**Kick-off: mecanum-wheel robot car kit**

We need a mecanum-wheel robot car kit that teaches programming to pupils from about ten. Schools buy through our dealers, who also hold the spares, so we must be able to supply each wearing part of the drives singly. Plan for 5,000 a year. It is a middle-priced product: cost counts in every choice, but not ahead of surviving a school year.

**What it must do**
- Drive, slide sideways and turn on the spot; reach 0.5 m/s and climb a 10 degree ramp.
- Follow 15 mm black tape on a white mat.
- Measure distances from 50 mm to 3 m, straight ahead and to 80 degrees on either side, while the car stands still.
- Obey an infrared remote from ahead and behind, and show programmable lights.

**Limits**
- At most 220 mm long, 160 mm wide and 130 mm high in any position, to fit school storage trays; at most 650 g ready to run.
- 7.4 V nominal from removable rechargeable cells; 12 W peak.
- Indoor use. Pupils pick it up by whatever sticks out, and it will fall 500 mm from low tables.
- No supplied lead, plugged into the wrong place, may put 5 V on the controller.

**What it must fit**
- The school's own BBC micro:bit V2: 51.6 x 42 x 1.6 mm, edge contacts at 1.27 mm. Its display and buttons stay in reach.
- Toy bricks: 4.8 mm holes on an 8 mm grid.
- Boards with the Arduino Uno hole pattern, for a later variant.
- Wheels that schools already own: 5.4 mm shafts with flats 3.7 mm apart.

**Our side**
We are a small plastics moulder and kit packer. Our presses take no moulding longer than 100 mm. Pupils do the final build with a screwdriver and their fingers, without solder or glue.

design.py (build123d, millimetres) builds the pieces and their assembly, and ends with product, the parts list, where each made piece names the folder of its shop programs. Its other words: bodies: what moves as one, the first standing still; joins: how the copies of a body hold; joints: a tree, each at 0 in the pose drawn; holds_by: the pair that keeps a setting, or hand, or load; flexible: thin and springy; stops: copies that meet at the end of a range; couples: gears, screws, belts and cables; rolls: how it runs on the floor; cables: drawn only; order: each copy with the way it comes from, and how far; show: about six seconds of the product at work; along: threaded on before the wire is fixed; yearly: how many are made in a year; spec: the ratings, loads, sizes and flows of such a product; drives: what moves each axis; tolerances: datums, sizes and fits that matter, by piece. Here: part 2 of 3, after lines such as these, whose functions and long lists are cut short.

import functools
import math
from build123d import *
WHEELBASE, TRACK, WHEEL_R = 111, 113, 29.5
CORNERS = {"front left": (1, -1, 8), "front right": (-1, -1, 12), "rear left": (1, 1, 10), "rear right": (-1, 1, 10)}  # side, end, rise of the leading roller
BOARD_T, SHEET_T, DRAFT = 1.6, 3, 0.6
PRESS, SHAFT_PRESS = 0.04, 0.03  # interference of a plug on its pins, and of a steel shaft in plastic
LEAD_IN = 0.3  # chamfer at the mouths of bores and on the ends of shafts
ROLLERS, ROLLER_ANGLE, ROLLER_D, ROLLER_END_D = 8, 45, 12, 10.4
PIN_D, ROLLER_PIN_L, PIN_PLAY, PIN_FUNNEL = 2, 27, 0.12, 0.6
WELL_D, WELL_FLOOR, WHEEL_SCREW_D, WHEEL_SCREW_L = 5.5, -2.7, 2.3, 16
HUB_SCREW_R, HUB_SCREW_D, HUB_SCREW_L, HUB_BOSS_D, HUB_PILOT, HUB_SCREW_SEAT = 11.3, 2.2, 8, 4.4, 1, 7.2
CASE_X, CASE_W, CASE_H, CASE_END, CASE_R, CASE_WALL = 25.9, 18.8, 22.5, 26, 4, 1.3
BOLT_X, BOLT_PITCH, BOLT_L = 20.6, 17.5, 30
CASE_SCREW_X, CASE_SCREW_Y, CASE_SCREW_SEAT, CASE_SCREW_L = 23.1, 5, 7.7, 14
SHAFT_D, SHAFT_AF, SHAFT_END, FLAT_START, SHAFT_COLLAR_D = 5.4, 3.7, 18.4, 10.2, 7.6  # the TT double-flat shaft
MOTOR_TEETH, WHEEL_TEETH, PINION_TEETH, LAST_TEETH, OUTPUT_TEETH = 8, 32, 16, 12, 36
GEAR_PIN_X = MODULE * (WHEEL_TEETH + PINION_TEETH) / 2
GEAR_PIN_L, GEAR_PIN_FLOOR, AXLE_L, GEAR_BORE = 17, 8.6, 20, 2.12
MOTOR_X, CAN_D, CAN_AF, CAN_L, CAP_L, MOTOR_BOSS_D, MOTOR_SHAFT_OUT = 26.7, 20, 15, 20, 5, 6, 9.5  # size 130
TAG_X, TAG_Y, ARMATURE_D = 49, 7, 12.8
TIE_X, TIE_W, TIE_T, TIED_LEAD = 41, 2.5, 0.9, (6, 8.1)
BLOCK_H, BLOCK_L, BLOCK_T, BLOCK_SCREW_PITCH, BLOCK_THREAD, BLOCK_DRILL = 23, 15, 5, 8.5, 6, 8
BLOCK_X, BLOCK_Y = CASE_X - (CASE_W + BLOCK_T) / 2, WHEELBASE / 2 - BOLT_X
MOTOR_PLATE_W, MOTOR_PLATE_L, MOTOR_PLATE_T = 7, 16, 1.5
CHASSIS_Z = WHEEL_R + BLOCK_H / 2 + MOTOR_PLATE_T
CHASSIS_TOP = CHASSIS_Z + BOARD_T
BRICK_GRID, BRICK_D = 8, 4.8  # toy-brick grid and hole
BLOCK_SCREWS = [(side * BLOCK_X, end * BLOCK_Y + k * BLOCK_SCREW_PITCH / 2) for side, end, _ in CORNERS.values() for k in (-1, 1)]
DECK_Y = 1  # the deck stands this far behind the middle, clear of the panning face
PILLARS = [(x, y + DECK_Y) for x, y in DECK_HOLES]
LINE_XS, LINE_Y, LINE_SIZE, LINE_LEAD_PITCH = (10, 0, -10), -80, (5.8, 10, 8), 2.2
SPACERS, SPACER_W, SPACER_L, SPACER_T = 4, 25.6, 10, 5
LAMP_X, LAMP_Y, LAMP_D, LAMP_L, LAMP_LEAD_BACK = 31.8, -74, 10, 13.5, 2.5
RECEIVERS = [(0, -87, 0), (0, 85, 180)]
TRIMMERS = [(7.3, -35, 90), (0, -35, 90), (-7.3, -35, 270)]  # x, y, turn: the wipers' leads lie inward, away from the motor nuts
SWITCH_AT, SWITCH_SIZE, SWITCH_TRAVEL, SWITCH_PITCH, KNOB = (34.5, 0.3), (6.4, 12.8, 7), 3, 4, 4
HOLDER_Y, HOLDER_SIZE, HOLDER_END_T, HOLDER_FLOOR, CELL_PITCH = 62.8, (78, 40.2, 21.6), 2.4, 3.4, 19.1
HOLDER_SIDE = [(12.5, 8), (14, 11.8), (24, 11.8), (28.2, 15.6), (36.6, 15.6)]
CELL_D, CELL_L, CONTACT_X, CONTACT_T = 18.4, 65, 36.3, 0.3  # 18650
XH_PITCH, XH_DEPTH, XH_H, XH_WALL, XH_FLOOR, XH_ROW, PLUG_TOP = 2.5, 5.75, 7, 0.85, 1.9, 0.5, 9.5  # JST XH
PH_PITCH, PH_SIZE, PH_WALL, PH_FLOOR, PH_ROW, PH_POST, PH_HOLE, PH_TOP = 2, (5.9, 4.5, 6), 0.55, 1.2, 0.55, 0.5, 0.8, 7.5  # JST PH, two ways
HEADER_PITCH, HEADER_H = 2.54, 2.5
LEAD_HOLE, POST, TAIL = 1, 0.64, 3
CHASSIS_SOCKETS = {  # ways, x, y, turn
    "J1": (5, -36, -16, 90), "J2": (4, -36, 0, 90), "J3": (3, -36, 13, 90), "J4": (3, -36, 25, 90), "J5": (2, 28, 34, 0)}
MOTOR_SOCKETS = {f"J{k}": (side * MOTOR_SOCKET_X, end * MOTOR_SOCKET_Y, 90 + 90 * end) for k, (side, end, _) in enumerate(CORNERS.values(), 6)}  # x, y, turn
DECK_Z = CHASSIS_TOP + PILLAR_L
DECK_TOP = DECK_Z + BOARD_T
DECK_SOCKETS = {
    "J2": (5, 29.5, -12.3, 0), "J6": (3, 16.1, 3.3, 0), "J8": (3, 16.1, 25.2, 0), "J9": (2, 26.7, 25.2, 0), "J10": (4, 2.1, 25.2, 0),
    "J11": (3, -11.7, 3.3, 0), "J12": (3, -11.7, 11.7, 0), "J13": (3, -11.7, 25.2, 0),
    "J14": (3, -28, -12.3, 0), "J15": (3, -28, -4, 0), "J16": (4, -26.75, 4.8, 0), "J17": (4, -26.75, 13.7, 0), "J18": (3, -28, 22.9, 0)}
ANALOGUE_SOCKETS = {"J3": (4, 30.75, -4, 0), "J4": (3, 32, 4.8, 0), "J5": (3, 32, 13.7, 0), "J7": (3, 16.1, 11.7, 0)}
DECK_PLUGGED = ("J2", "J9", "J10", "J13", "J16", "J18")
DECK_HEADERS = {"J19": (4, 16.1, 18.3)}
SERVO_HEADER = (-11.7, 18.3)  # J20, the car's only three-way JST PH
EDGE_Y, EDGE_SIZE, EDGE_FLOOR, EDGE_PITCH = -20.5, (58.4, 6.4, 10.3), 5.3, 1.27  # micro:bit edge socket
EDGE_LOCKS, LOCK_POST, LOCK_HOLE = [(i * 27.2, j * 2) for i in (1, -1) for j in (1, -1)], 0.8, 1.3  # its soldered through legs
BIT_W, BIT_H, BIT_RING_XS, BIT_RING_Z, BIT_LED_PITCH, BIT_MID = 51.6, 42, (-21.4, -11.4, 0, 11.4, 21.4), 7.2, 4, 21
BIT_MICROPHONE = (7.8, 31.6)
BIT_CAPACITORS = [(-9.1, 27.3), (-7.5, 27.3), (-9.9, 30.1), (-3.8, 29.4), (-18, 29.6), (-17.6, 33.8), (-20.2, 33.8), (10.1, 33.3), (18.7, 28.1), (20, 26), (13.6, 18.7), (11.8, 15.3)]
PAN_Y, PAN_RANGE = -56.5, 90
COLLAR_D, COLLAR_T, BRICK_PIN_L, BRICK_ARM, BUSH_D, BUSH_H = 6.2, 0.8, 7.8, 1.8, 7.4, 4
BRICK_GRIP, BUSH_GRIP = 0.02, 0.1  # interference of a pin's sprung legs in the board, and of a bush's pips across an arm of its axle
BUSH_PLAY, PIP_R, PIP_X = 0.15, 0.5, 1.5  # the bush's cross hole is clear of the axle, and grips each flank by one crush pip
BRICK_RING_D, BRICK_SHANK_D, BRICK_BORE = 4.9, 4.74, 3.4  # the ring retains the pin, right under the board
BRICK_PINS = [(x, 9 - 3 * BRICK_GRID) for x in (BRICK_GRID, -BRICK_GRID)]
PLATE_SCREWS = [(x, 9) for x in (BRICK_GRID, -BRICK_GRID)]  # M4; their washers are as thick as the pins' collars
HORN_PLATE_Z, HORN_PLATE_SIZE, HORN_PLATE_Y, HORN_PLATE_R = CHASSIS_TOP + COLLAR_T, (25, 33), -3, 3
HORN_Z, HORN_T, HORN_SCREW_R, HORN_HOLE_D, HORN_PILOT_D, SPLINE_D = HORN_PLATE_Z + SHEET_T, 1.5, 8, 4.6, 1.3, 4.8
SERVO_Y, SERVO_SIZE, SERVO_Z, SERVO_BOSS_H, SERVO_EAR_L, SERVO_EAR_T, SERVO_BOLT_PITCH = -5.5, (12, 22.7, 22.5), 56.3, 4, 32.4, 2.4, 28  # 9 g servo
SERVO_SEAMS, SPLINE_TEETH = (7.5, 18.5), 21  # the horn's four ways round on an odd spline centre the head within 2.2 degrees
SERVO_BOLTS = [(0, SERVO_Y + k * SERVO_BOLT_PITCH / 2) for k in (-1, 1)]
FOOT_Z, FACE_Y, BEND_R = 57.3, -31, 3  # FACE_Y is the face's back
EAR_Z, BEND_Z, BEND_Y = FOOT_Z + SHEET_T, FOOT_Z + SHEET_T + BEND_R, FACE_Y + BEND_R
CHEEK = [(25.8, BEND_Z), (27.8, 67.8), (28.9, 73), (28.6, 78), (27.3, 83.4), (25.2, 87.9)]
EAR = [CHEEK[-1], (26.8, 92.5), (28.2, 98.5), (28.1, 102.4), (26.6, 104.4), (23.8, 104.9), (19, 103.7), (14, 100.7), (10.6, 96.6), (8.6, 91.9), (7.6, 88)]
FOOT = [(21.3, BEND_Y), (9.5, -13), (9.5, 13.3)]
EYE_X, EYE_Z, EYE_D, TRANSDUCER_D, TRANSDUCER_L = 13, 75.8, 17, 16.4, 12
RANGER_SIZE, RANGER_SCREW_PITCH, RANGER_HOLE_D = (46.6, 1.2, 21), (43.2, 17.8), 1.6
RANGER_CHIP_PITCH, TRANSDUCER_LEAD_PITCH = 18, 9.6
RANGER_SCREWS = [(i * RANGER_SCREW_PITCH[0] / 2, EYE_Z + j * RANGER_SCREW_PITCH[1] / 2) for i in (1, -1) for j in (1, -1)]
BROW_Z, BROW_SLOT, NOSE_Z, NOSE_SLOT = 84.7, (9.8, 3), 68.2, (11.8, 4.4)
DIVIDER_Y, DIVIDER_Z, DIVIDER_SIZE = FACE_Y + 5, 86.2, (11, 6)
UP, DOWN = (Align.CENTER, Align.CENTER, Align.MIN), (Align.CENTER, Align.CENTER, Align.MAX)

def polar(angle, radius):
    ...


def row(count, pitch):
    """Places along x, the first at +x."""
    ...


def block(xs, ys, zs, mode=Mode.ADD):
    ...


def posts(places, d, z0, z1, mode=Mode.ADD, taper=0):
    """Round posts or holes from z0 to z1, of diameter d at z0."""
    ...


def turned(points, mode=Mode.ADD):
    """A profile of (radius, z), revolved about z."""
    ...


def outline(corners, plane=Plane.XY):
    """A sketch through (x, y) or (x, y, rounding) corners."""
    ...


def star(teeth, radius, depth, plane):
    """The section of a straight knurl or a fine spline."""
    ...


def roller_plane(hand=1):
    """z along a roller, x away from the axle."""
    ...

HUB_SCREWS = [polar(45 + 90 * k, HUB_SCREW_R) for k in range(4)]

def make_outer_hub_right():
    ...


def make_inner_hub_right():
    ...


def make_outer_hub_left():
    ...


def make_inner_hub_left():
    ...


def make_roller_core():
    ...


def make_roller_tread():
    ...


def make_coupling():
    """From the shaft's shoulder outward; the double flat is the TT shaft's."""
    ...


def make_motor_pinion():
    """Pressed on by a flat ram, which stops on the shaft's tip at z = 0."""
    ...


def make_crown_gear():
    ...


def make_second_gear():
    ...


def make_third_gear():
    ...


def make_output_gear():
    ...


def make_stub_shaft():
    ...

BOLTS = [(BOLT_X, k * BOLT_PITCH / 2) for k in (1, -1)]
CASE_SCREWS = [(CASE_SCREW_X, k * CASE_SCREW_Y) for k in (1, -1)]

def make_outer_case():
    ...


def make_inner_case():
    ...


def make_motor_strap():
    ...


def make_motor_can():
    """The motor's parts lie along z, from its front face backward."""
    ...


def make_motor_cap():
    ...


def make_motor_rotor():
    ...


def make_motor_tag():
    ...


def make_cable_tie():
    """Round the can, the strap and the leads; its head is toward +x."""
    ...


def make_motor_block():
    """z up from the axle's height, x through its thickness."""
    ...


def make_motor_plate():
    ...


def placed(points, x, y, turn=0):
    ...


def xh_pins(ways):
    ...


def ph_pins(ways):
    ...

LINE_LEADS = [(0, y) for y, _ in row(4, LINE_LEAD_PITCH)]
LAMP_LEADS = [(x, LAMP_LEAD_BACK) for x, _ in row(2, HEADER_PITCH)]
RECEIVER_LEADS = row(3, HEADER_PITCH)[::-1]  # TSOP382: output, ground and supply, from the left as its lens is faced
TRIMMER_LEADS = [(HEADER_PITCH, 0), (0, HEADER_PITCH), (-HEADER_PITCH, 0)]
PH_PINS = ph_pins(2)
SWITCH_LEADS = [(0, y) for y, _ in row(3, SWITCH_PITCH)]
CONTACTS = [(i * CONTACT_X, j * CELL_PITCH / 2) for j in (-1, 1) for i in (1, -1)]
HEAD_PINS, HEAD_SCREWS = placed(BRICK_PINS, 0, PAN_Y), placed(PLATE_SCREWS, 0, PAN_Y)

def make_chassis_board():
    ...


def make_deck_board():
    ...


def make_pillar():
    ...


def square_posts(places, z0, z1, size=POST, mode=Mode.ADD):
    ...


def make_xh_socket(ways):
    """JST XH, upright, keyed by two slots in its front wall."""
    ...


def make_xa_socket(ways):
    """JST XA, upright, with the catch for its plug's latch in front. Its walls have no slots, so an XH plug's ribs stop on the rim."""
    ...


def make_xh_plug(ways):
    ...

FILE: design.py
def make_ph_socket(ways):
    """JST PH, upright, keyed by a slot in one wall."""
    wide, deep, high = PH_SIZE[0] + (ways - 2) * PH_PITCH, *PH_SIZE[1:]
    with BuildPart() as socket:
        Box(wide, deep, high, align=UP)
        block((PH_WALL - wide / 2, wide / 2 - PH_WALL), (PH_WALL - deep / 2, deep / 2 - PH_WALL), (PH_FLOOR, high), Mode.SUBTRACT)
        block((-0.6, 0.6), (0, deep), (high - 3.5, high), Mode.SUBTRACT)
        square_posts(ph_pins(ways), -TAIL, high - 1, PH_POST)
    return socket.part


def make_ph_plug(ways):
    wide, deep, high = PH_SIZE[0] + (ways - 2) * PH_PITCH, *PH_SIZE[1:]
    with BuildPart() as plug:
        block((PH_WALL - wide / 2, wide / 2 - PH_WALL), (PH_WALL - deep / 2, deep / 2 - PH_WALL), (PH_FLOOR, PH_TOP))
        block((-wide / 2, wide / 2), (-deep / 2, deep / 2), (PH_TOP - 0.8, PH_TOP))
        block((-0.5, 0.5), (0, deep / 2), (high - 3.3, PH_TOP))
        square_posts(ph_pins(ways), PH_FLOOR, high - 0.8, PH_POST - PRESS, Mode.SUBTRACT)
        square_posts(ph_pins(ways), PH_TOP - 1, PH_TOP, 1.4, Mode.SUBTRACT)
    return plug.part


def make_header(ways):
    with BuildPart() as header:
        with BuildSketch() as beads:
            with Locations(*row(ways, HEADER_PITCH)):
                RegularPolygon(HEADER_PITCH / 2 + 0.01, 8, major_radius=False, rotation=22.5)
        extrude(beads.sketch, HEADER_H)
        square_posts(row(ways, HEADER_PITCH), -TAIL, HEADER_H + 6)
    return header.part


def make_edge_socket():
    with BuildPart() as socket:
        Box(*EDGE_SIZE, align=UP)
        chamfer(socket.edges().filter_by(Axis.Z), 0.9)
        block((-BIT_W / 2 - 0.1, BIT_W / 2 + 0.1), ((PRESS - BOARD_T) / 2, (BOARD_T - PRESS) / 2), (EDGE_FLOOR, EDGE_SIZE[2]), Mode.SUBTRACT)
        chamfer(socket.faces().sort_by(Axis.Z)[-1].inner_wires()[0].edges(), 0.6)
        with Locations(*[(x, -EDGE_SIZE[1] / 2) for x, _ in row(40, EDGE_PITCH)]):
            Box(0.5, 1.8, 0.5, align=UP)
        square_posts(EDGE_LOCKS, -TAIL, 0, LOCK_POST)
    return socket.part


def make_bit_board():
    """The micro:bit's parts: x across, y up from its contact edge, z out of its display side."""
    back = -BOARD_T / 2
    with BuildPart() as bit:
        extrude(outline([(-BIT_W / 2, 0, 1), (BIT_W / 2, 0, 1), (BIT_W / 2, BIT_H, 3), (-BIT_W / 2, BIT_H, 3)]), BOARD_T / 2, both=True)
        posts([(x, BIT_RING_Z) for x in BIT_RING_XS], 4.2, -BOARD_T, BOARD_T, Mode.SUBTRACT)
        posts([BIT_MICROPHONE], 0.8, -BOARD_T, BOARD_T, Mode.SUBTRACT)
        for x, y, size, high in ((0, BIT_MID - 1, 8.5, 2), (17, BIT_MID + 1, 7, 0.9), (-15.5, BIT_MID + 4.5, 5, 0.9), (16, BIT_MID - 9, 2, 0.7)):  # sounder, processor, USB chip, motion sensor
            with Locations((x, y, back)):
                Box(size, size, high, rotation=(0, 0, 45), align=DOWN)
    return bit.part


def make_bit_ring():
    with BuildPart() as ring:
        Cylinder(2.1, BOARD_T)
        Cylinder(1.85, BOARD_T, mode=Mode.SUBTRACT)
    return ring.part


def make_bit_led():
    with BuildPart() as led:
        Box(0.9, 1.8, 0.6, align=UP)
    return led.part


def make_bit_microphone():
    with BuildPart() as microphone:
        Box(3.8, 2.8, 1.1, rotation=(0, 0, 45), align=DOWN)
        fillet(microphone.edges().filter_by(Axis.Z), 0.4)
    return microphone.part


def make_bit_capacitor():
    with BuildPart() as capacitor:
        Box(0.8, 1.6, 0.6, align=DOWN)
    return capacitor.part


def make_bit_button():
    with BuildPart() as button:
        Box(6, 6, 3, align=UP)
        posts([(0, 0)], 3.4, 3, 4.2)
        posts([(i * 2.1, j * 2.1) for i in (1, -1) for j in (1, -1)], 1, 3, 3.3)
    return button.part


def make_bit_usb():
    """Micro-B receptacle, its mouth toward +y."""
    with BuildPart() as usb:
        section = lambda w: [(-3.1 + w, -w), (3.1 - w, -w), (3.75 - w, -1, 0.3), (3.75 - w, w - 2.6, 0.3), (w - 3.75, w - 2.6, 0.3), (w - 3.75, -1, 0.3)]
        extrude(outline(section(0), Plane.XZ), 5.6)
        extrude(outline(section(0.3), Plane.XZ), 4, mode=Mode.SUBTRACT)
        for k in (1, -1):
            block((k * 2, k * 2.7), (-3, -1.8), (-3, -2), Mode.SUBTRACT)
    return usb.part


def make_bit_battery_socket():
    """JST PH, side entry, its mouth toward +y."""
    with BuildPart() as socket:
        block((-4, 4), (-6, 0), (-4.8, 0))
        block((-2.9, 2.9), (-4.8, 0), (-4, -0.8), Mode.SUBTRACT)
        for k in (1, -1):
            block((k * 1.4, k * 2.4), (-5.4, -1.8), (-4.8, -4.3), Mode.SUBTRACT)
    return socket.part


def make_line_sensor():
    """Hangs from z = 0; its four leads reach up through the spacers and the board."""
    with BuildPart() as sensor:
        Box(*LINE_SIZE, align=DOWN)
        posts([(0, 2.4), (0, -2.4)], 3.4, -LINE_SIZE[2], 1.5 - LINE_SIZE[2], Mode.SUBTRACT)
    return sensor.part


def make_line_lead():
    with BuildPart() as lead:
        Cylinder(0.4, SPACERS * SPACER_T + TAIL, align=UP)
    return lead.part


SPACER_HOLES = [p for x in LINE_XS for p in placed(LINE_LEADS, x, 0)]


def make_sensor_spacer():
    with BuildPart() as spacer:
        Box(SPACER_W, SPACER_L, SPACER_T, align=UP)
        posts(SPACER_HOLES, LEAD_HOLE, 0, SPACER_T, Mode.SUBTRACT)
    return spacer.part


def make_headlight():
    """A 10 mm lamp that lies on its flange and looks toward -y."""
    r, high = LAMP_D / 2, LAMP_D / 2 + 0.5
    with BuildPart() as lamp:
        with BuildSketch(Plane.XY.offset(high)):
            with BuildLine():
                side = Polyline((0, -LAMP_L), (0, 0), (high, 0), (high, -2), (r, -2), (r, r - LAMP_L))
                TangentArc(side @ 1, side @ 0, tangent=(0, -1))
            make_face()
        revolve(axis=Axis((0, 0, high), (0, 1, 0)))
        square_posts(LAMP_LEADS, -TAIL, high + POST / 2)
        for x, y in LAMP_LEADS:
            block((x - POST / 2, x + POST / 2), (0, y), (high - POST / 2, high + POST / 2))
    return lamp.part


def make_ir_receiver():
    with BuildPart() as receiver:
        block((-3, 3), (-1.7, 1.7), (1.2, 7.9))
        with Locations((0, -1.6, 5.4)):
            Sphere(2.15)
        square_posts(RECEIVER_LEADS, -TAIL, 1.2)
    return receiver.part


def make_trimmer():
    with BuildPart() as trimmer:
        Box(6.8, 6.8, 4.8, align=UP)
        posts([(0, 0)], 3.4, 4.5, 4.8, Mode.SUBTRACT)
        block((-1.4, 1.4), (-0.3, 0.3), (3.8, 4.8), Mode.SUBTRACT)
        square_posts(TRIMMER_LEADS, -TAIL, 0)
    return trimmer.part


def make_switch_body():
    wide, long, high = SWITCH_SIZE
    with BuildPart() as switch:
        Box(*SWITCH_SIZE, align=UP)
        block((-KNOB / 2 - 0.05, KNOB / 2 + 0.05), (-(KNOB + SWITCH_TRAVEL) / 2, (KNOB + SWITCH_TRAVEL) / 2), (high - 1, high), Mode.SUBTRACT)
        block((-KNOB / 2 - 0.65, KNOB / 2 + 0.65), (0.6 - long / 2, long / 2 - 0.6), (high - 2.5, high - 0.5), Mode.SUBTRACT)
        with Locations(*[(i * wide / 2, j * 3.6, 2.8) for i in (1, -1) for j in (1, -1)]):
            Box(0.8, 2.6, 1.5, mode=Mode.SUBTRACT)
        for k in (1, -1):
            with BuildSketch(Plane.YZ.offset(k * wide / 2)), Locations((0, 1)):
                SlotOverall(5, 1.4, rotation=90)
            extrude(amount=0.4, both=True, mode=Mode.SUBTRACT)
        square_posts(SWITCH_LEADS, -TAIL, 0)
    return switch.part


def make_switch_knob():
    high = SWITCH_SIZE[2]
    with BuildPart() as knob:
        block((-KNOB / 2 - 0.6, KNOB / 2 + 0.6), (-4, 4), (high - 2.5, high - 0.55))
        block((-KNOB / 2, KNOB / 2), (-KNOB / 2, KNOB / 2), (high - 1, high + 5))
    return knob.part


CELL_Z = HOLDER_FLOOR + CELL_D / 2


def make_cell_holder():
    long, wide, high = HOLDER_SIZE
    inner = long / 2 - HOLDER_END_T
    notch = [*HOLDER_SIDE, (inner, high + 1)]
    with BuildPart() as holder:
        Box(*HOLDER_SIZE, align=UP)
        extrude(outline(notch + [(-x, z) for x, z in reversed(notch)], Plane.XZ), wide, both=True, mode=Mode.SUBTRACT)
        for j in (1, -1):
            y = j * CELL_PITCH / 2
            with Locations((0, y, CELL_Z)):
                Cylinder(CELL_D / 2, 2 * inner, rotation=(0, 90, 0), mode=Mode.SUBTRACT)
            block((-inner, inner), (y - CELL_D / 2, y + CELL_D / 2), (CELL_Z, high), Mode.SUBTRACT)
            block((-9, 9), (j * (wide / 2 - 0.6), j * wide), (0, 4.8), Mode.SUBTRACT)
            with Locations((0, y, high - 4.6)):
                Cylinder(1.3, long, rotation=(0, 90, 0), mode=Mode.SUBTRACT)
            for i in (1, -1):
                block((i * (CELL_L / 2 - 0.5), i * inner), (y - 3.2, y + 3.2), (0, CELL_Z), Mode.SUBTRACT)
                block((i * (long / 2 - 0.4), i * long), (y - 3.2, y + 3.2), (0, high), Mode.SUBTRACT)
    return holder.part


def make_cell_contact():
    """A hairpin leaf against the holder's end wall; its crest is drawn 0.3 into the cell that it presses."""
    wall, crest = HOLDER_SIZE[0] / 2 - HOLDER_END_T - CONTACT_X, CELL_L / 2 - 0.3 - CONTACT_X
    outer = [(wall, -TAIL), (wall, 17.4, 0.9), (wall - 1.9, 17.4, 0.9), (crest, CELL_Z + 0.6, 2), (crest, CELL_Z - 2, 2), (crest + 1.2, CELL_Z - 6)]
    inner = [(crest + 1.2 + CONTACT_T, CELL_Z - 5.9), (crest + CONTACT_T, CELL_Z - 1.95, 1.7), (crest + CONTACT_T, CELL_Z + 0.55, 1.7), (wall - 1.7, 17.4 - CONTACT_T, 0.6), (wall - CONTACT_T, 17.4 - CONTACT_T, 0.6), (wall - CONTACT_T, -TAIL)]
    with BuildPart() as contact:
        extrude(outline(outer + inner, Plane.XZ), 3, both=True)
        for k in (1, -1):
            block((-1, 1), (k * 0.9, k * 4), (-TAIL, 0), Mode.SUBTRACT)
    return contact.part


def make_cell():
    with BuildPart() as cell:
        posts([(0, 0)], CELL_D, 0, CELL_L - 1.2)
        chamfer(cell.edges().filter_by(GeomType.CIRCLE), 0.4)
        posts([(0, 0)], 6.6, CELL_L - 1.2, CELL_L)
        with Locations((0, 0, CELL_L - 4.5)):
            Torus(CELL_D / 2 + 0.7, 1, mode=Mode.SUBTRACT)  # the can's crimp
    return cell.part


# ---------------------------------------------------------------- head

def brick_cross(z, grow=0.0):
    """The toy-brick axle's section."""
    with BuildSketch(Plane.XY.offset(z)) as cross:
        Rectangle(BRICK_D + 1, BRICK_ARM + grow)
        Rectangle(BRICK_ARM + grow, BRICK_D + 1)
        Circle((BRICK_D - 0.05 + grow) / 2, mode=Mode.INTERSECT)
    return cross.sketch


def cross_lead_in(z, inward, grow, flare):
    """A short length of the cross that is wider (flare 1) or narrower (-1) at z."""
    with BuildPart() as cone:
        loft([brick_cross(z, grow + flare * 2 * LEAD_IN), brick_cross(z + inward * LEAD_IN, grow)], ruled=True)
    return cone.part


def make_brick_pin():
    """A friction pin below the collar, slit right up to it; a cross axle above. Land and ring fade out toward the slit, where the legs can't give."""
    shank, land, ring, under, top = BRICK_SHANK_D / 2, (BRICK_D + BRICK_GRIP) / 2, BRICK_RING_D / 2, -BOARD_T, COLLAR_T + BRICK_PIN_L
    with BuildPart() as pin:
        turned([(0, 0), (shank - 0.02, 0), (shank - 0.02, under / 2 + 0.2), (land, under / 2), (land, under - 0.05), (ring + 0.02, under - 0.25), (ring + 0.02, under - 0.5),
                (shank - 0.04, under - 2), (shank - 0.1, LEAD_IN - BRICK_PIN_L), (shank - 0.25, -BRICK_PIN_L), (0, -BRICK_PIN_L)])
        with BuildSketch():
            Ellipse(ring, shank)
        extrude(amount=-BRICK_PIN_L, mode=Mode.INTERSECT)
        posts([(0, 0)], COLLAR_D, 0, COLLAR_T)
        extrude(brick_cross(COLLAR_T), BRICK_PIN_L - LEAD_IN)
        add(cross_lead_in(top, -1, 0, -1))
        posts([(0, 0)], BRICK_BORE, -BRICK_PIN_L, 0, Mode.SUBTRACT, taper=DRAFT)
        extrude(outline([(-0.7, -BRICK_PIN_L), (0.7, -BRICK_PIN_L), (0.6, 0), (-0.6, 0)], Plane.XZ), BRICK_D, both=True, mode=Mode.SUBTRACT)
    return pin.part


def make_brick_bush():
    r, pip_y = BUSH_D / 2, (BRICK_ARM - BUSH_GRIP) / 2 + PIP_R
    with BuildPart() as bush:
        posts([(0, 0)], BUSH_D, 0, BUSH_H)
        with Locations((0, 0, BUSH_H / 2)):
            Torus(r + 0.4, 1, mode=Mode.SUBTRACT)
        extrude(brick_cross(0, BUSH_PLAY), BUSH_H, mode=Mode.SUBTRACT)
        add([cross_lead_in(0, 1, BUSH_PLAY, 1), cross_lead_in(BUSH_H, -1, BUSH_PLAY, 1)], mode=Mode.SUBTRACT)
        with Locations((0, 0, BUSH_H / 2)), PolarLocations(PIP_X, 4), GridLocations(0, 2 * pip_y, 1, 2):
            Sphere(PIP_R)
    return bush.part


HORN_SCREWS = [polar(90 * k, HORN_SCREW_R) for k in range(4)]


def make_horn_plate():
    with BuildPart() as plate:
        with BuildSketch():
            with Locations((0, HORN_PLATE_Y)):
                RectangleRounded(*HORN_PLATE_SIZE, HORN_PLATE_R)
        extrude(amount=SHEET_T)
        posts(BRICK_PINS + PLATE_SCREWS, BRICK_D + 0.2, 0, SHEET_T, Mode.SUBTRACT)
        posts([(0, 0)], HORN_HOLE_D, 0, SHEET_T, Mode.SUBTRACT)
        posts(HORN_SCREWS, HORN_PILOT_D, 0, SHEET_T, Mode.SUBTRACT)
    return plate.part


def spline(z):
    """The 9 g servo's spline."""
    return star(SPLINE_TEETH, SPLINE_D / 2, 0.25, Plane.XY.offset(z))


def make_servo_horn():
    with BuildPart() as horn:
        with BuildSketch(Plane.XY.offset(HORN_Z)):
            SlotOverall(2 * HORN_SCREW_R + 4, 4)
            SlotOverall(2 * HORN_SCREW_R + 4, 4, rotation=90)
        extrude(amount=HORN_T)
        posts([(0, 0)], 7, HORN_Z, SERVO_Z - SERVO_BOSS_H - 0.4)
        extrude(spline(HORN_Z + HORN_T), SERVO_BOSS_H, mode=Mode.SUBTRACT)
        posts([(0, 0)], 2.2, HORN_Z, SERVO_Z, Mode.SUBTRACT)
        posts(HORN_SCREWS, 0.9, HORN_Z, SERVO_Z, Mode.SUBTRACT)
    return horn.part


def make_servo_output():
    with BuildPart() as output:
        extrude(spline(HORN_Z + HORN_T), SERVO_Z - SERVO_BOSS_H - HORN_Z - HORN_T)
        turned([(0, SERVO_Z - SERVO_BOSS_H), (SPLINE_D / 2, SERVO_Z - SERVO_BOSS_H), (SPLINE_D / 2, SERVO_Z - 2.5), (4.5, SERVO_Z - 2.5), (4.5, SERVO_Z), (0, SERVO_Z)])
        posts([(0, 0)], 1.55, HORN_Z, HORN_Z + HORN_T + 4.5, Mode.SUBTRACT)
    return output.part


def make_servo_case():
    wide, long, high = SERVO_SIZE
    with BuildPart() as case:
        with Locations((0, SERVO_Y, SERVO_Z)):
            Box(*SERVO_SIZE, align=UP)
        fillet(case.edges().filter_by(Axis.Z), 0.8)
        fillet(case.edges().group_by(Axis.Z)[-1], 0.5)
        with BuildSketch(Plane.XY.offset(EAR_Z)), Locations((0, SERVO_Y)):
            RectangleRounded(wide, SERVO_EAR_L, 1)
        extrude(amount=SERVO_EAR_T)
        for z in SERVO_SEAMS:
            with BuildSketch(Plane.XY.offset(SERVO_Z + z)), Locations((0, SERVO_Y)):
                Rectangle(wide + 1, long + 1)
                RectangleRounded(wide - 0.4, long - 0.4, 0.6, mode=Mode.SUBTRACT)
            extrude(amount=0.2, mode=Mode.SUBTRACT)
        posts([(0, 0)], wide - 0.4, SERVO_Z, SERVO_Z - SERVO_BOSS_H)
        posts([(0, -6)], 5.6, SERVO_Z, SERVO_Z - SERVO_BOSS_H)
        posts(SERVO_BOLTS, 2.1, EAR_Z, EAR_Z + SERVO_EAR_T, Mode.SUBTRACT)
        posts([(0, 0)], SPLINE_D + 0.08, SERVO_Z - SERVO_BOSS_H, SERVO_Z, Mode.SUBTRACT)
        posts([(0, 0)], 9.2, SERVO_Z - 2.55, SERVO_Z, Mode.SUBTRACT)
    return case.part

def face_upright():
    """The cat's face above the bend: x across, y as height."""
    with BuildSketch() as face:
        with BuildLine():
            for k in (1, -1):
                Spline([(k * x, z) for x, z in CHEEK])
                Spline([(k * x, z) for x, z in EAR])
            for x, z in (CHEEK[0], EAR[-1]):
                Line((-x, z), (x, z))
        make_face()
        with Locations((EYE_X, EYE_Z), (-EYE_X, EYE_Z)):
            Circle(EYE_D / 2, mode=Mode.SUBTRACT)
        for z, slot in ((BROW_Z, BROW_SLOT), (NOSE_Z, NOSE_SLOT)):
            with Locations((0, z)):
                SlotOverall(*slot, mode=Mode.SUBTRACT)
        with Locations(*RANGER_SCREWS):
            Circle(RANGER_HOLE_D / 2, mode=Mode.SUBTRACT)
    return face.sketch


def face_foot():
    side = [FOOT[0], (*FOOT[1], 6), (*FOOT[2], 4)]
    with BuildSketch() as foot:
        add(outline(side + [(-c[0], *c[1:]) for c in reversed(side)]))
        with Locations((0, SERVO_Y)):
            RectangleRounded(SERVO_SIZE[0] + 0.4, SERVO_SIZE[1] + 0.4, 0.5, mode=Mode.SUBTRACT)
        with Locations(*SERVO_BOLTS):
            Circle(1.1, mode=Mode.SUBTRACT)
    return foot.sketch


def make_face_plate():
    with BuildPart() as plate:
        with BuildSketch(Plane.YZ), Locations((BEND_Y, BEND_Z)):
            Circle(BEND_R + SHEET_T)
            Circle(BEND_R, mode=Mode.SUBTRACT)
            Rectangle(10, 10, align=Align.MAX, mode=Mode.INTERSECT)
        extrude(amount=CHEEK[0][0] + 1, both=True)
        for k in (1, -1):  # the outline narrows on through the bend
            spots = [(k * (CHEEK[0][0] + (FOOT[0][0] - CHEEK[0][0]) * a / 90), a) for a in range(-10, 101, 10)]
            rails = [Edge.make_spline([Vector(x, BEND_Y - polar(a, r)[0], BEND_Z - polar(a, r)[1]) for x, a in spots]) for r in (BEND_R - 1, BEND_R + SHEET_T + 1)]
            add(Solid.extrude(Face.make_surface_from_curves(*rails), (k * 10, 0, 0)), mode=Mode.SUBTRACT)
        extrude(Plane.XZ.offset(-FACE_Y) * face_upright(), SHEET_T, dir=(0, -1, 0))
        extrude(Plane.XY.offset(FOOT_Z) * face_foot(), SHEET_T, dir=(0, 0, 1))
    return plate.part


def make_ranger_board():
    """The HC-SR04's parts: x across, y as height, z forward from the board's front."""
    wide, thick, high = RANGER_SIZE
    with BuildPart() as board:
        block((-wide / 2, wide / 2), (EYE_Z - high / 2, EYE_Z + high / 2), (-thick, 0))
        posts(RANGER_SCREWS, RANGER_HOLE_D, -thick, 0, Mode.SUBTRACT)
    return board.part


def make_ranger_chip():
    with BuildPart() as chip:
        Box(3.9, 9.9, 1.6, align=DOWN)
        with GridLocations(0, EDGE_PITCH, 1, 8):
            Box(6, 0.4, 0.7, align=DOWN)
    return chip.part


def make_ranger_header():
    """Four right-angle pins, cropped above the divider board; their solder tails show in the face's upper slot."""
    back, reach = -RANGER_SIZE[1], FACE_Y - DIVIDER_Y
    with BuildPart() as header:
        block((-2 * HEADER_PITCH, 2 * HEADER_PITCH), (BROW_Z - 1.25, BROW_Z + 1.25), (back - 2.3, back))
        square_posts(placed(row(4, HEADER_PITCH), 0, BROW_Z), reach - POST / 2, back)
        for x, _ in row(4, HEADER_PITCH):
            block((x - POST / 2, x + POST / 2), (BROW_Z, DIVIDER_Z + BOARD_T + 1), (reach - POST / 2, reach + POST / 2))
    return header.part


def make_divider_board():
    """Soldered on the ranger's pins; the lead's wires are soldered into the second row of holes."""
    wide, deep = DIVIDER_SIZE
    with BuildPart() as board:
        block((-wide / 2, wide / 2), ((HEADER_PITCH - deep) / 2, (HEADER_PITCH + deep) / 2), (0, BOARD_T))
        posts([(x, y) for x, _ in row(4, HEADER_PITCH) for y in (0, HEADER_PITCH)], LEAD_HOLE, 0, BOARD_T, Mode.SUBTRACT)
    return board.part


def make_ranger_tail():
    with BuildPart() as tail:
        Cone(0.8, 0.3, 1.6, align=UP)
    return tail.part


def make_ranger_crystal():
    with BuildPart() as crystal:
        with BuildSketch():
            SlotOverall(NOSE_SLOT[0] - 1.4, NOSE_SLOT[1] - 0.7)
        extrude(amount=3.4)
        fillet(crystal.edges().group_by(Axis.Z)[-1], 0.4)
    return crystal.part


def make_transducer():
    r = TRANSDUCER_D / 2
    with BuildPart() as can:
        revolve(outline([(0, 0), (r, 0), (r, TRANSDUCER_L, 0.6), (r - 1.8, TRANSDUCER_L), (r - 1.8, 5), (1, 5), (3.5, 8), (0, 7)], Plane.XZ), Axis.Z)
    return can.part


def make_transducer_lead():
    with BuildPart() as lead:
        turned([(0, 0), (1.2, 0), (0.45, 1.6), (0.45, 3.2), (0, 3.2)])
    return lead.part


def make_transducer_mesh():
    r = TRANSDUCER_D / 2 - 1.8
    with BuildPart() as mesh:
        with BuildSketch(Plane.XY.offset(TRANSDUCER_L - 1.2)):
            Circle(r)
            with Locations(*[(x, y) for x, _ in row(13, 0.85) for y, _ in row(13, 0.85) if math.hypot(x, y) < r - 1.2]):
                Rectangle(0.6, 0.6, mode=Mode.SUBTRACT)
        extrude(amount=0.3)
    return mesh.part


# ---------------------------------------------------------------- fasteners

def make_screw(d, length, head_d, head_h, point=0.0):
    """A cross-recessed screw; point is the length of a tapping screw's tip."""
    tip = [(0, -length), (0.1 * d, -length), (d / 2, point - length)] if point else [(0, -length), (0.38 * d, -length), (d / 2, 0.12 * d - length)]
    with BuildPart() as screw:
        revolve(outline([*tip, (d / 2, 0), (head_d / 2, 0), (head_d / 2, head_h, 0.55 * head_h), (0, head_h)], Plane.XZ), Axis.Z)
        with Locations((0, 0, head_h)):
            for turn in (0, 90):
                Box(0.5 * head_d, 0.12 * head_d, 0.55 * head_h, rotation=(0, 0, turn), align=DOWN, mode=Mode.SUBTRACT)
    return screw.part


def make_tapping_screw(d, length):
    return make_screw(d, length, 1.9 * d, 0.83 * d, 0.8 * d)


def make_nut(d, across, high):
    with BuildPart() as nut:
        with BuildSketch():
            RegularPolygon(across / 2, 6, major_radius=False)
        extrude(amount=high)
        edge = 0.08 * across
        turned([(d / 2, 0), (across / 2, 0), (across / 2 + edge * 1.3, edge), (across / 2 + edge * 1.3, high - edge), (across / 2, high), (d / 2, high)], Mode.INTERSECT)
    return nut.part


def make_washer(d, outer, thick):
    with BuildPart() as washer:
        posts([(0, 0)], outer, 0, thick)
        posts([(0, 0)], d, 0, thick, Mode.SUBTRACT)
    return washer.part


def make_dowel(length):
    with BuildPart() as dowel:
        Cylinder(PIN_D / 2, length, align=UP)
        chamfer(dowel.edges().filter_by(GeomType.CIRCLE), LEAD_IN)
    return dowel.part


# ---------------------------------------------------------------- places

FLIP = Rot(180, 0, 0)
DRIVES = [Plane((side * CASE_X, end * WHEELBASE / 2, WHEEL_R), (0, -end, 0), (side, 0, 0)).location for side, end, _ in CORNERS.values()]
HANDS = [-side * end for side, end, _ in CORNERS.values()]  # the top rollers form an X
TURNS = [-hand * rise for hand, (_, _, rise) in zip(HANDS, CORNERS.values())]
WHEELS = [drive * Pos(0, 0, TRACK / 2 - CASE_X) * Rot(0, 0, turn) for drive, turn in zip(DRIVES, TURNS)]
ROLLER_PLACES = [wheel * Rot(0, 0, k * 360 / ROLLERS) * roller_plane(hand).location for wheel, hand in zip(WHEELS, HANDS) for k in range(ROLLERS)]
THIRD_RATIO, STAGE_RATIO, CROWN_RATIO = -OUTPUT_TEETH / LAST_TEETH, -WHEEL_TEETH / PINION_TEETH, WHEEL_TEETH / MOTOR_TEETH
MOTORS = [drive * Plane.YZ.offset(MOTOR_X).location for drive in DRIVES]
ROTORS = [motor * Rot(0, 0, turn * THIRD_RATIO * STAGE_RATIO ** 2 * CROWN_RATIO) for motor, turn in zip(MOTORS, TURNS)]
HEAD = Pos(0, PAN_Y, 0)
RANGER = HEAD * Plane.XZ.offset(-FACE_Y).location
DECK = Pos(0, DECK_Y, DECK_TOP)
BIT = DECK * Pos(0, EDGE_Y, EDGE_FLOOR) * Plane.XZ.location
SOCKETS = {("chassis", ref): (ways, Pos(x, y, CHASSIS_TOP) * Rot(0, 0, turn)) for ref, (ways, x, y, turn) in CHASSIS_SOCKETS.items()}
SOCKETS |= {("deck", ref): (ways, DECK * Pos(x, y) * Rot(0, 0, turn)) for ref, (ways, x, y, turn) in DECK_SOCKETS.items()}
XA_SOCKETS = {ref: (ways, DECK * Pos(x, y) * Rot(0, 0, turn)) for ref, (ways, x, y, turn) in ANALOGUE_SOCKETS.items()}
PLUGS = {key: value for key, value in SOCKETS.items() if key[0] == "chassis" or key[1] in DECK_PLUGGED}
MOTOR_PLUGS = [Pos(x, y, CHASSIS_Z) * Rot(0, 0, turn) * FLIP for x, y, turn in MOTOR_SOCKETS.values()]
SERVO_PLUG = DECK * Pos(*SERVO_HEADER)
DIVIDER = HEAD * Pos(0, DIVIDER_Y, DIVIDER_Z)


def with_ways(table, count):
    return [place for ways, place in table.values() if ways == count]


if __name__ == "__main__":
    outer_right, outer_left, inner_right, inner_left = make_outer_hub_right(), make_outer_hub_left(), make_inner_hub_right(), make_inner_hub_left()
    core, tread, roller_pin, coupling = make_roller_core(), make_roller_tread(), make_dowel(ROLLER_PIN_L), make_coupling()
    outer_case, inner_case, strap, tie = make_outer_case(), make_inner_case(), make_motor_strap(), make_cable_tie()
    pinion, crown, second, third, output, stub = make_motor_pinion(), make_crown_gear(), make_second_gear(), make_third_gear(), make_output_gear(), make_stub_shaft()
    axle, gear_pin = make_dowel(AXLE_L), make_dowel(GEAR_PIN_L)
    can, cap, rotor, tag = make_motor_can(), make_motor_cap(), make_motor_rotor(), make_motor_tag()
    motor_block, motor_plate, pillar, spacer = make_motor_block(), make_motor_plate(), make_pillar(), make_sensor_spacer()
    sensor, sensor_lead, lamp, receiver, trimmer = make_line_sensor(), make_line_lead(), make_headlight(), make_ir_receiver(), make_trimmer()
    contact, cell, ring, led, button = make_cell_contact(), make_cell(), make_bit_ring(), make_bit_led(), make_bit_button()
    motor_socket, motor_plug, capacitor, can_lead = make_ph_socket(2), make_ph_plug(2), make_bit_capacitor(), make_transducer_lead()
    brick_pin, bush, transducer, mesh, chip, tail = make_brick_pin(), make_brick_bush(), make_transducer(), make_transducer_mesh(), make_ranger_chip(), make_ranger_tail()
    hub_screw, wheel_screw, case_screw = make_tapping_screw(HUB_SCREW_D, HUB_SCREW_L), make_tapping_screw(WHEEL_SCREW_D, WHEEL_SCREW_L), make_tapping_screw(2, CASE_SCREW_L)
    bolt, nut, block_screw, pillar_screw = make_screw(3, BOLT_L, 5.6, 2.4), make_nut(3, 5.5, 2.4), make_screw(3, 8, 5.4, 1), make_screw(3, 6, 5.4, 1)
    servo_bolt, servo_nut, horn_screw = make_screw(2, 8, 4, 1.6), make_nut(2, 4, 1.6), make_screw(1.2, 5, 2.2, 0.6, 0.5)
    ranger_screw, ranger_nut = make_screw(1.4, 10, 2.5, 0.9), make_nut(1.4, 3, 1.2)
    plate_screw, plate_washer, plate_nut = make_screw(4, 10, 8, 3.1), make_washer(4.3, 9, COLLAR_T), make_nut(4, 7, 3.2)
    assembly = Compound(children=[
        Pos(0, 0, CHASSIS_Z) * make_chassis_board(),  # Chassis board-1
        Pos(0, DECK_Y, DECK_Z) * make_deck_board(),  # Deck board-1
        *[Pos(x, y, CHASSIS_TOP) * pillar for x, y in PILLARS],  # Pillar
        *[place * pillar_screw for place in [Pos(x, y, CHASSIS_Z) * FLIP for x, y in PILLARS] + [Pos(x, y, DECK_TOP) for x, y in PILLARS]],  # Pillar screw
        *[Pos(side * BLOCK_X, end * BLOCK_Y, WHEEL_R) * Rot(0, 0, 90 + 90 * side) * motor_block for side, end, _ in CORNERS.values()],  # Motor block
        *[Pos(side * BLOCK_X, end * BLOCK_Y, CHASSIS_Z - MOTOR_PLATE_T) * motor_plate for side, end, _ in CORNERS.values()],  # Motor plate
        *[Pos(x, y, CHASSIS_TOP) * block_screw for x, y in BLOCK_SCREWS],  # Block screw
        *[drive * Pos(x, y, CASE_W / 2) * bolt for drive in DRIVES for x, y in BOLTS],  # Motor bolt
        *[drive * Pos(x, y, -CASE_W / 2 - BLOCK_T) * FLIP * nut for drive in DRIVES for x, y in BOLTS],  # Motor nut
        *[drive * outer_case for drive in DRIVES],  # Outer case
        *[drive * FLIP * inner_case for drive in DRIVES],  # Inner case
        *[drive * Pos(x, y, CASE_SCREW_SEAT) * case_screw for drive in DRIVES for x, y in CASE_SCREWS],  # Case screw
        *[drive * Pos(GEAR_PIN_X, 0, -GEAR_PIN_FLOOR) * gear_pin for drive in DRIVES],  # Gear pin
        *[drive * Pos(0, 0, -AXLE_L / 2) * axle for drive in DRIVES],  # Axle
        *[drive * Rot(0, 0, turn) * output for drive, turn in zip(DRIVES, TURNS)],  # Output gear
        *[drive * Rot(0, 0, turn) * FLIP * stub for drive, turn in zip(DRIVES, TURNS)],  # Stub shaft
        *[drive * Pos(GEAR_PIN_X, 0, 0) * Rot(0, 0, turn * THIRD_RATIO) * third for drive, turn in zip(DRIVES, TURNS)],  # Third gear
        *[drive * Rot(0, 0, turn * THIRD_RATIO * STAGE_RATIO) * second for drive, turn in zip(DRIVES, TURNS)],  # Second gear
        *[drive * Pos(GEAR_PIN_X, 0, 0) * Rot(0, 0, turn * THIRD_RATIO * STAGE_RATIO ** 2) * crown for drive, turn in zip(DRIVES, TURNS)],  # Crown gear
        *[place * Pos(0, 0, -MOTOR_SHAFT_OUT) * pinion for place in ROTORS],  # Motor pinion
        *[place * rotor for place in ROTORS],  # Motor rotor
        *[place * can for place in MOTORS],  # Motor can
        *[place * cap for place in MOTORS],  # Motor cap
        *[drive * Pos(TAG_X, k * TAG_Y, -CAN_AF / 2) * Rot(0, 0, 90) * tag for drive in DRIVES for k in (1, -1)],  # Motor tag
        *[drive * strap for drive in DRIVES],  # Motor strap
        *[place * Pos(0, 0, TIE_X - MOTOR_X) * Rot(0, 0, 90 - 90 * hand) * tie for place, hand in zip(MOTORS, HANDS)],  # Cable tie
        *[drive * Pos(0, 0, FLAT_START) * Rot(0, 0, turn) * coupling for drive, turn in zip(DRIVES, TURNS)],  # Coupling
        *[wheel * outer_right for wheel, hand in zip(WHEELS, HANDS) if hand > 0],  # Outer hub right
        *[wheel * outer_left for wheel, hand in zip(WHEELS, HANDS) if hand < 0],  # Outer hub left
        *[wheel * FLIP * inner_right for wheel, hand in zip(WHEELS, HANDS) if hand > 0],  # Inner hub right
        *[wheel * FLIP * inner_left for wheel, hand in zip(WHEELS, HANDS) if hand < 0],  # Inner hub left
        *[wheel * FLIP * Pos(x, y, HUB_SCREW_SEAT) * hub_screw for wheel in WHEELS for x, y in HUB_SCREWS],  # Hub screw
        *[wheel * Pos(0, 0, WELL_FLOOR) * wheel_screw for wheel in WHEELS],  # Wheel screw
        *[place * Pos(0, 0, -ROLLER_PIN_L / 2) * roller_pin for place in ROLLER_PLACES],  # Roller pin
        *[place * core for place in ROLLER_PLACES],  # Roller core
        *[place * tread for place in ROLLER_PLACES],  # Roller tread
        *[Pos(0, LINE_Y, CHASSIS_Z - (k + 1) * SPACER_T) * spacer for k in range(SPACERS)],  # Sensor spacer
        *[Pos(x, LINE_Y, CHASSIS_Z - SPACERS * SPACER_T) * sensor for x in LINE_XS],  # Line sensor
        *[Pos(x, LINE_Y + y, CHASSIS_Z - SPACERS * SPACER_T) * sensor_lead for x, y in SPACER_HOLES],  # Line sensor lead
        *[Pos(k * LAMP_X, LAMP_Y, CHASSIS_TOP) * lamp for k in (1, -1)],  # Headlight
        *[Pos(x, y, CHASSIS_TOP) * Rot(0, 0, turn) * receiver for x, y, turn in RECEIVERS],  # Infrared receiver
        *[Pos(x, y, CHASSIS_TOP) * Rot(0, 0, turn) * trimmer for x, y, turn in TRIMMERS],  # Trimmer
        Pos(*SWITCH_AT, CHASSIS_TOP) * make_switch_body(),  # Power switch-1
        Pos(*SWITCH_AT, CHASSIS_TOP) * Pos(0, SWITCH_TRAVEL / 2, 0) * make_switch_knob(),  # Switch knob-1
        Pos(0, HOLDER_Y, CHASSIS_TOP) * make_cell_holder(),  # Cell holder-1
        *[Pos(x, HOLDER_Y + y, CHASSIS_TOP) * Rot(0, 0, 180 * (x < 0)) * contact for x, y in CONTACTS],  # Cell contact
        *[Pos(-k * CELL_L / 2, HOLDER_Y + k * CELL_PITCH / 2, CHASSIS_TOP + CELL_Z) * Rot(0, 90 * k, 0) * cell for k in (-1, 1)],  # Cell
        *[place * make_xh_socket(2) for place in with_ways(SOCKETS, 2)],  # Socket 2-way
        *[place * make_xh_socket(3) for place in with_ways(SOCKETS, 3)],  # Socket 3-way
        *[place * make_xh_socket(4) for place in with_ways(SOCKETS, 4)],  # Socket 4-way
        *[place * make_xh_socket(5) for place in with_ways(SOCKETS, 5)],  # Socket 5-way
        *[place * make_xa_socket(3) for place in with_ways(XA_SOCKETS, 3)],  # Analogue socket 3-way
        *[place * make_xa_socket(4) for place in with_ways(XA_SOCKETS, 4)],  # Analogue socket 4-way
        *[place * make_xh_plug(2) for place in with_ways(PLUGS, 2)],  # Plug 2-way
        *[place * make_xh_plug(3) for place in with_ways(PLUGS, 3)],  # Plug 3-way
        *[place * make_xh_plug(4) for place in with_ways(PLUGS, 4)],  # Plug 4-way
        *[place * make_xh_plug(5) for place in with_ways(PLUGS, 5)],  # Plug 5-way
        *[place * motor_socket for place in MOTOR_PLUGS],  # Motor socket
        *[place * motor_plug for place in MOTOR_PLUGS],  # Motor plug
        DECK * Pos(*DECK_HEADERS["J19"][1:]) * make_header(4),  # Spare header-1
        SERVO_PLUG * make_ph_socket(3),  # Servo header-1
        SERVO_PLUG * make_ph_plug(3),  # Servo plug-1
        DECK * Pos(0, EDGE_Y) * make_edge_socket(),  # Edge socket-1
        BIT * make_bit_board(),  # Controller-1
        *[BIT * Pos(x, BIT_RING_Z) * ring for x in BIT_RING_XS],  # Controller ring
        *[BIT * Pos(x, BIT_MID - 1 + y, BOARD_T / 2) * led for x, _ in row(5, BIT_LED_PITCH) for y, _ in row(5, BIT_LED_PITCH)],  # Controller LED
        *[BIT * place * button for place in (Pos(20, BIT_MID, BOARD_T / 2), Pos(-20, BIT_MID, BOARD_T / 2), Pos(-9.8, BIT_H - 3.2, -BOARD_T / 2) * FLIP)],  # Controller button
        BIT * Pos(*BIT_MICROPHONE, -BOARD_T / 2) * make_bit_microphone(),  # Controller microphone-1
        *[BIT * Pos(x, y, -BOARD_T / 2) * capacitor for x, y in BIT_CAPACITORS],  # Controller capacitor
        BIT * Pos(0, BIT_H + 1.3, -BOARD_T / 2) * make_bit_usb(),  # Controller USB socket-1
        BIT * Pos(-19, BIT_H, -BOARD_T / 2) * make_bit_battery_socket(),  # Controller battery socket-1
        *[Pos(x, y, CHASSIS_TOP) * brick_pin for x, y in HEAD_PINS],  # Brick pin
        *[Pos(x, y, HORN_Z) * bush for x, y in HEAD_PINS],  # Brick bush
        *[Pos(x, y, CHASSIS_Z) * FLIP * plate_screw for x, y in HEAD_SCREWS],  # Plate screw
        *[Pos(x, y, z) * plate_washer for z in (CHASSIS_TOP, HORN_Z) for x, y in HEAD_SCREWS],  # Plate washer
        *[Pos(x, y, HORN_Z + COLLAR_T) * plate_nut for x, y in HEAD_SCREWS],  # Plate nut
        HEAD * Pos(0, 0, HORN_PLATE_Z) * make_horn_plate(),  # Horn plate-1
        HEAD * make_servo_horn(),  # Servo horn-1
        *[HEAD * Pos(x, y, HORN_PLATE_Z) * FLIP * horn_screw for x, y in HORN_SCREWS],  # Horn screw
        HEAD * Pos(0, 0, HORN_Z) * FLIP * make_tapping_screw(2, 4),  # Spline screw-1
        HEAD * make_servo_output(),  # Servo output-1
        HEAD * make_servo_case(),  # Servo case-1
        *[HEAD * Pos(x, y, EAR_Z + SERVO_EAR_T) * servo_bolt for x, y in SERVO_BOLTS],  # Servo bolt
        *[HEAD * Pos(x, y, FOOT_Z) * FLIP * servo_nut for x, y in SERVO_BOLTS],  # Servo nut
        HEAD * make_face_plate(),  # Face plate-1
        RANGER * make_ranger_board(),  # Ranger board-1
        *[RANGER * Pos(k * EYE_X, EYE_Z) * transducer for k in (1, -1)],  # Transducer
        *[RANGER * Pos(k * EYE_X, EYE_Z) * mesh for k in (1, -1)],  # Transducer mesh
        RANGER * Pos(0, NOSE_Z) * make_ranger_crystal(),  # Ranger crystal-1
        *[RANGER * Pos(x, EYE_Z, -RANGER_SIZE[1]) * chip for x, _ in row(3, RANGER_CHIP_PITCH)],  # Ranger chip
        RANGER * make_ranger_header(),  # Ranger header-1
        *[RANGER * Pos(x, BROW_Z) * tail for x, _ in row(4, HEADER_PITCH)],  # Ranger pin
        *[RANGER * Pos(i * EYE_X, EYE_Z + j * TRANSDUCER_LEAD_PITCH / 2, -RANGER_SIZE[1]) * FLIP * can_lead for i in (1, -1) for j in (1, -1)],  # Transducer lead
        DIVIDER * make_divider_board(),  # Divider board-1
        *[RANGER * Pos(x, z, SHEET_T) * ranger_screw for x, z in RANGER_SCREWS],  # Ranger screw
        *[RANGER * Pos(x, z, -RANGER_SIZE[1]) * FLIP * ranger_nut for x, z in RANGER_SCREWS],  # Ranger nut
    ])


# ---------------------------------------------------------------- leads

WIRE_D, MOTOR_WIRE_D = 1.3, 1.1
COLOURS = {"red": "#d9261c", "black": "#151515", "yellow": "#f0c020", "white": "#eeeeee", "green": "#1fa58a", "blue": "#2040c0", "brown": "#5a2a1c", "orange": "#ee7a1e"}


def at(place, *point):
    return [round(v, 3) for v in (place * Pos(*point)).position]


def way(place, *direction):
    return [round(b - a, 4) for a, b in zip(place.position, (place * Pos(*direction)).position)]


def wire(colour, d, stations, leaving, arriving):
    """One wire through (body, point) stations."""
    points = [Vector(p) for _, p in stations]
    ways = [Vector(leaving), *((c - b).normalized() + (b - a).normalized() for a, b, c in zip(points, points[1:], points[2:])), Vector(arriving)]
    return {"d": d, "finish": COLOURS[colour] + " plastic",
            "through": [[body, [round(v, 2) for v in p], [round(v, 3) for v in w.normalized()]] for (body, _), p, w in zip(stations, points, ways)]}


def plug_ends(board, ref):
    ways, place = SOCKETS[board, ref]
    return [at(place, x, y, PLUG_TOP - 1) for x, y in xh_pins(ways)]


def lead(colours, first, route, last, on_head=0, leaving=(0, 0, 1), d=WIRE_D, crossing=math.inf):
    """Wires side by side along a route of (middle, direction across the ribbon). The first on_head points turn with the head;
    at the route's point numbered crossing, the first and third wires change places."""
    names, carriers = colours.split(), ["head" if k < on_head else "frame" for k in range(len(route) + 2)]
    slots = [x for x, _ in row(len(names), d + 0.1)]

    def spot(i, k):
        middle, across = route[k]
        twist = 0 if i > 2 or k < crossing else 90 if k == crossing else 180
        aside, up = polar(twist, slots[i] - slots[1])
        return Vector(middle) + Vector(across).normalized() * (slots[1] + aside) + Vector(0, 0, up)

    return [wire(colour, d, list(zip(carriers, [a, *(spot(i, k) for k in range(len(route))), b])), leaving, (0, 0, -1))
            for i, (colour, a, b) in enumerate(zip(names, first, last))]


def motor_leads(drive, corner, plug):
    """From the tags forward under the tie, then in a loop up into the plug."""
    side, end, _ = corner
    ends = sorted((at(plug, x, y, PH_TOP - 1) for x, y in PH_PINS), key=lambda p: abs(p[0]))
    wires = []
    for colour, k, pin in zip(("red", "black"), (1, -1), ends):
        y = k * side * end
        along = [at(drive, *p) for p in ((TAG_X, y * TAG_Y, -CAN_AF / 2 - 0.8), *((x, y * TIED_LEAD[0], -TIED_LEAD[1]) for x in (TIE_X + TIE_W, TIE_X + 0.8)), (36, y * TIED_LEAD[0], -10.6))]
        loop = [(side * (10.5 - k), end * 23, WHEEL_R - 2.5 - 4.5 * k), (pin[0] + side, end * (20 - k), WHEEL_R - 5 - 2 * k), (pin[0], pin[1], WHEEL_R)]
        wires.append(wire(colour, MOTOR_WIRE_D, [("frame", p) for p in (*along, *loop, pin)], way(drive, -1, 0, 0), (0, 0, 1)))
    return wires


X, Y = (1, 0, 0), (0, 1, 0)

LEADS = [
    *lead("white white yellow red black", plug_ends("deck", "J2"), [((24, -12.5, 85), (1, 1, 1)), ((3, -12, 92), (0, 1, 0.8)), ((-20, -12, 89), (0, 1, 0.8)), ((-35.5, -13, 86), (0.3, 1, 0.5)), ((-41, -14.5, 76), (1, 1, 0)), ((-37.5, -16, 63), (0.4, 1, 0))], plug_ends("chassis", "J1")),
    *lead("white yellow red black", plug_ends("deck", "J16"), [((-28, 3, 81), (1, 1, 0)), ((-34, 1, 84), (0, 1, 0.6)), ((-39.5, 0, 77.5), (1, 1, 0)), ((-37, 0, 63), (0.4, 1, 0))], plug_ends("chassis", "J2")),
    *lead("yellow red black", plug_ends("deck", "J18"), [((-29, 21, 80.5), (1, 1, 0)), ((-34, 17.5, 83.5), Y), ((-39, 14.5, 77), (1, 1, 0)), ((-37, 13, 63), Y)], plug_ends("chassis", "J3")),
    *lead("yellow red black", plug_ends("deck", "J13"), [((-15, 26, 80.5), (1, 1, 0.6)), ((-25, 28.5, 82.5), (0, 1, 0.6)), ((-35.5, 28, 76), Y), ((-36.5, 26, 63), Y)], plug_ends("chassis", "J4")),
    *lead("red black", plug_ends("deck", "J9"), [((24, 28, 80.5), (1, 0.5, 1)), ((16, 33, 77), Y), ((11, 35, 67), Y), ((16, 35, 61), Y), ((24, 34.5, 59), (1, 1, 1))], plug_ends("chassis", "J5")),
    *lead("orange red brown", [at(HEAD, x, SERVO_Y + SERVO_SIZE[1] / 2, SERVO_Z + SERVO_SIZE[2] - 1.5) for x, _ in row(3, MOTOR_WIRE_D + 0.1)],
          [((10, -35, 66), X), ((14.5, -32, 53), X), ((16, -25, 48.5), X), ((16.5, -16, 53.5), X), ((15, 2, 57), X), ((8, 25, 59), X), ((-4, 38, 70), X), ((-9, 35, 83), X), ((-11.7, 25, 89), X)],
          [at(SERVO_PLUG, x, y, PH_TOP - 1) for x, y in ph_pins(3)], 1, Y, MOTOR_WIRE_D),
    # 5 V, trigger, echo and ground at the ranger; the deck's socket has them as P16, P15, 5 V, ground
    *lead("red blue green black", [at(DIVIDER, x, HEADER_PITCH, BOARD_T) for x, _ in row(4, HEADER_PITCH)],
          [((-2.5, -77, 103.2), (1, 0.2, 0)), ((-9.5, -67, 96), (0.8, 1, 0)), ((-10.5, -52, 84), X), ((-11, -36, 67.5), X), ((-12, -26, 59.5), X), ((-12.5, -10, 57.5), X), ((-12.5, 10, 57.5), X), ((-9, 25, 59.5), X), ((-1, 34, 67), X), ((2, 35.5, 76), X), ((2.1, 30, 81.5), X)],
          [plug_ends("deck", "J10")[pin - 1] for pin in (3, 2, 1, 4)], 3, crossing=6),
    *[w for drive, corner, plug in zip(DRIVES, CORNERS.values(), MOTOR_PLUGS) for w in motor_leads(drive, corner, plug)],
]


# ---------------------------------------------------------------- product

def copies(name, count, group=0):
    """The names of a piece's copies, or of its group-th batch of that count."""
    return [f"{name}-{group * count + k + 1}" for k in range(count)]


def fitted(table, kind):
    """The copy's name for each entry of a table of sockets or plugs."""
    return {key: f"{kind} {ways}-way-{[k for k in table if table[k][0] == ways].index(key) + 1}" for key, (ways, _) in table.items()}


def made(folder, material, finish):
    return {"folder": folder, "material": material, "finish": finish}


def bought(name, finish, material, grams, **more):
    return {"bought": name, "finish": finish, "material": material, "grams": grams, **more}


def shaft(length, grams):
    return bought(f"miniature shaft {PIN_D} x {length}, hardened and ground, length within 0.05", "steel", "bearing steel 100Cr6", grams)


def male(d, pitch, length):
    return [{"male": True, "d": d, "pitch": pitch, "from": [0, 0, 0], "to": [0, 0, -length]}]


def female(d, pitch, a, b):
    return {"male": False, "d": d, "pitch": pitch, "from": list(a), "to": list(b)}


def put(names, direction, travel):
    return {"put": [names] if isinstance(names, str) else names, "from": list(direction), "travel": travel}


SOCKET_NAMES, PLUG_NAMES = fitted(SOCKETS, "Socket"), fitted(PLUGS, "Plug")
ABOVE, BELOW, FRONT, BACK = (0, 0, 1), (0, 0, -1), (0, -1, 0), (0, 1, 0)
bodies, joins, joints, couples, drives, builds, mounting, tyres = {"frame": ["Chassis board-1"]}, [], [], [], [], [], [], []
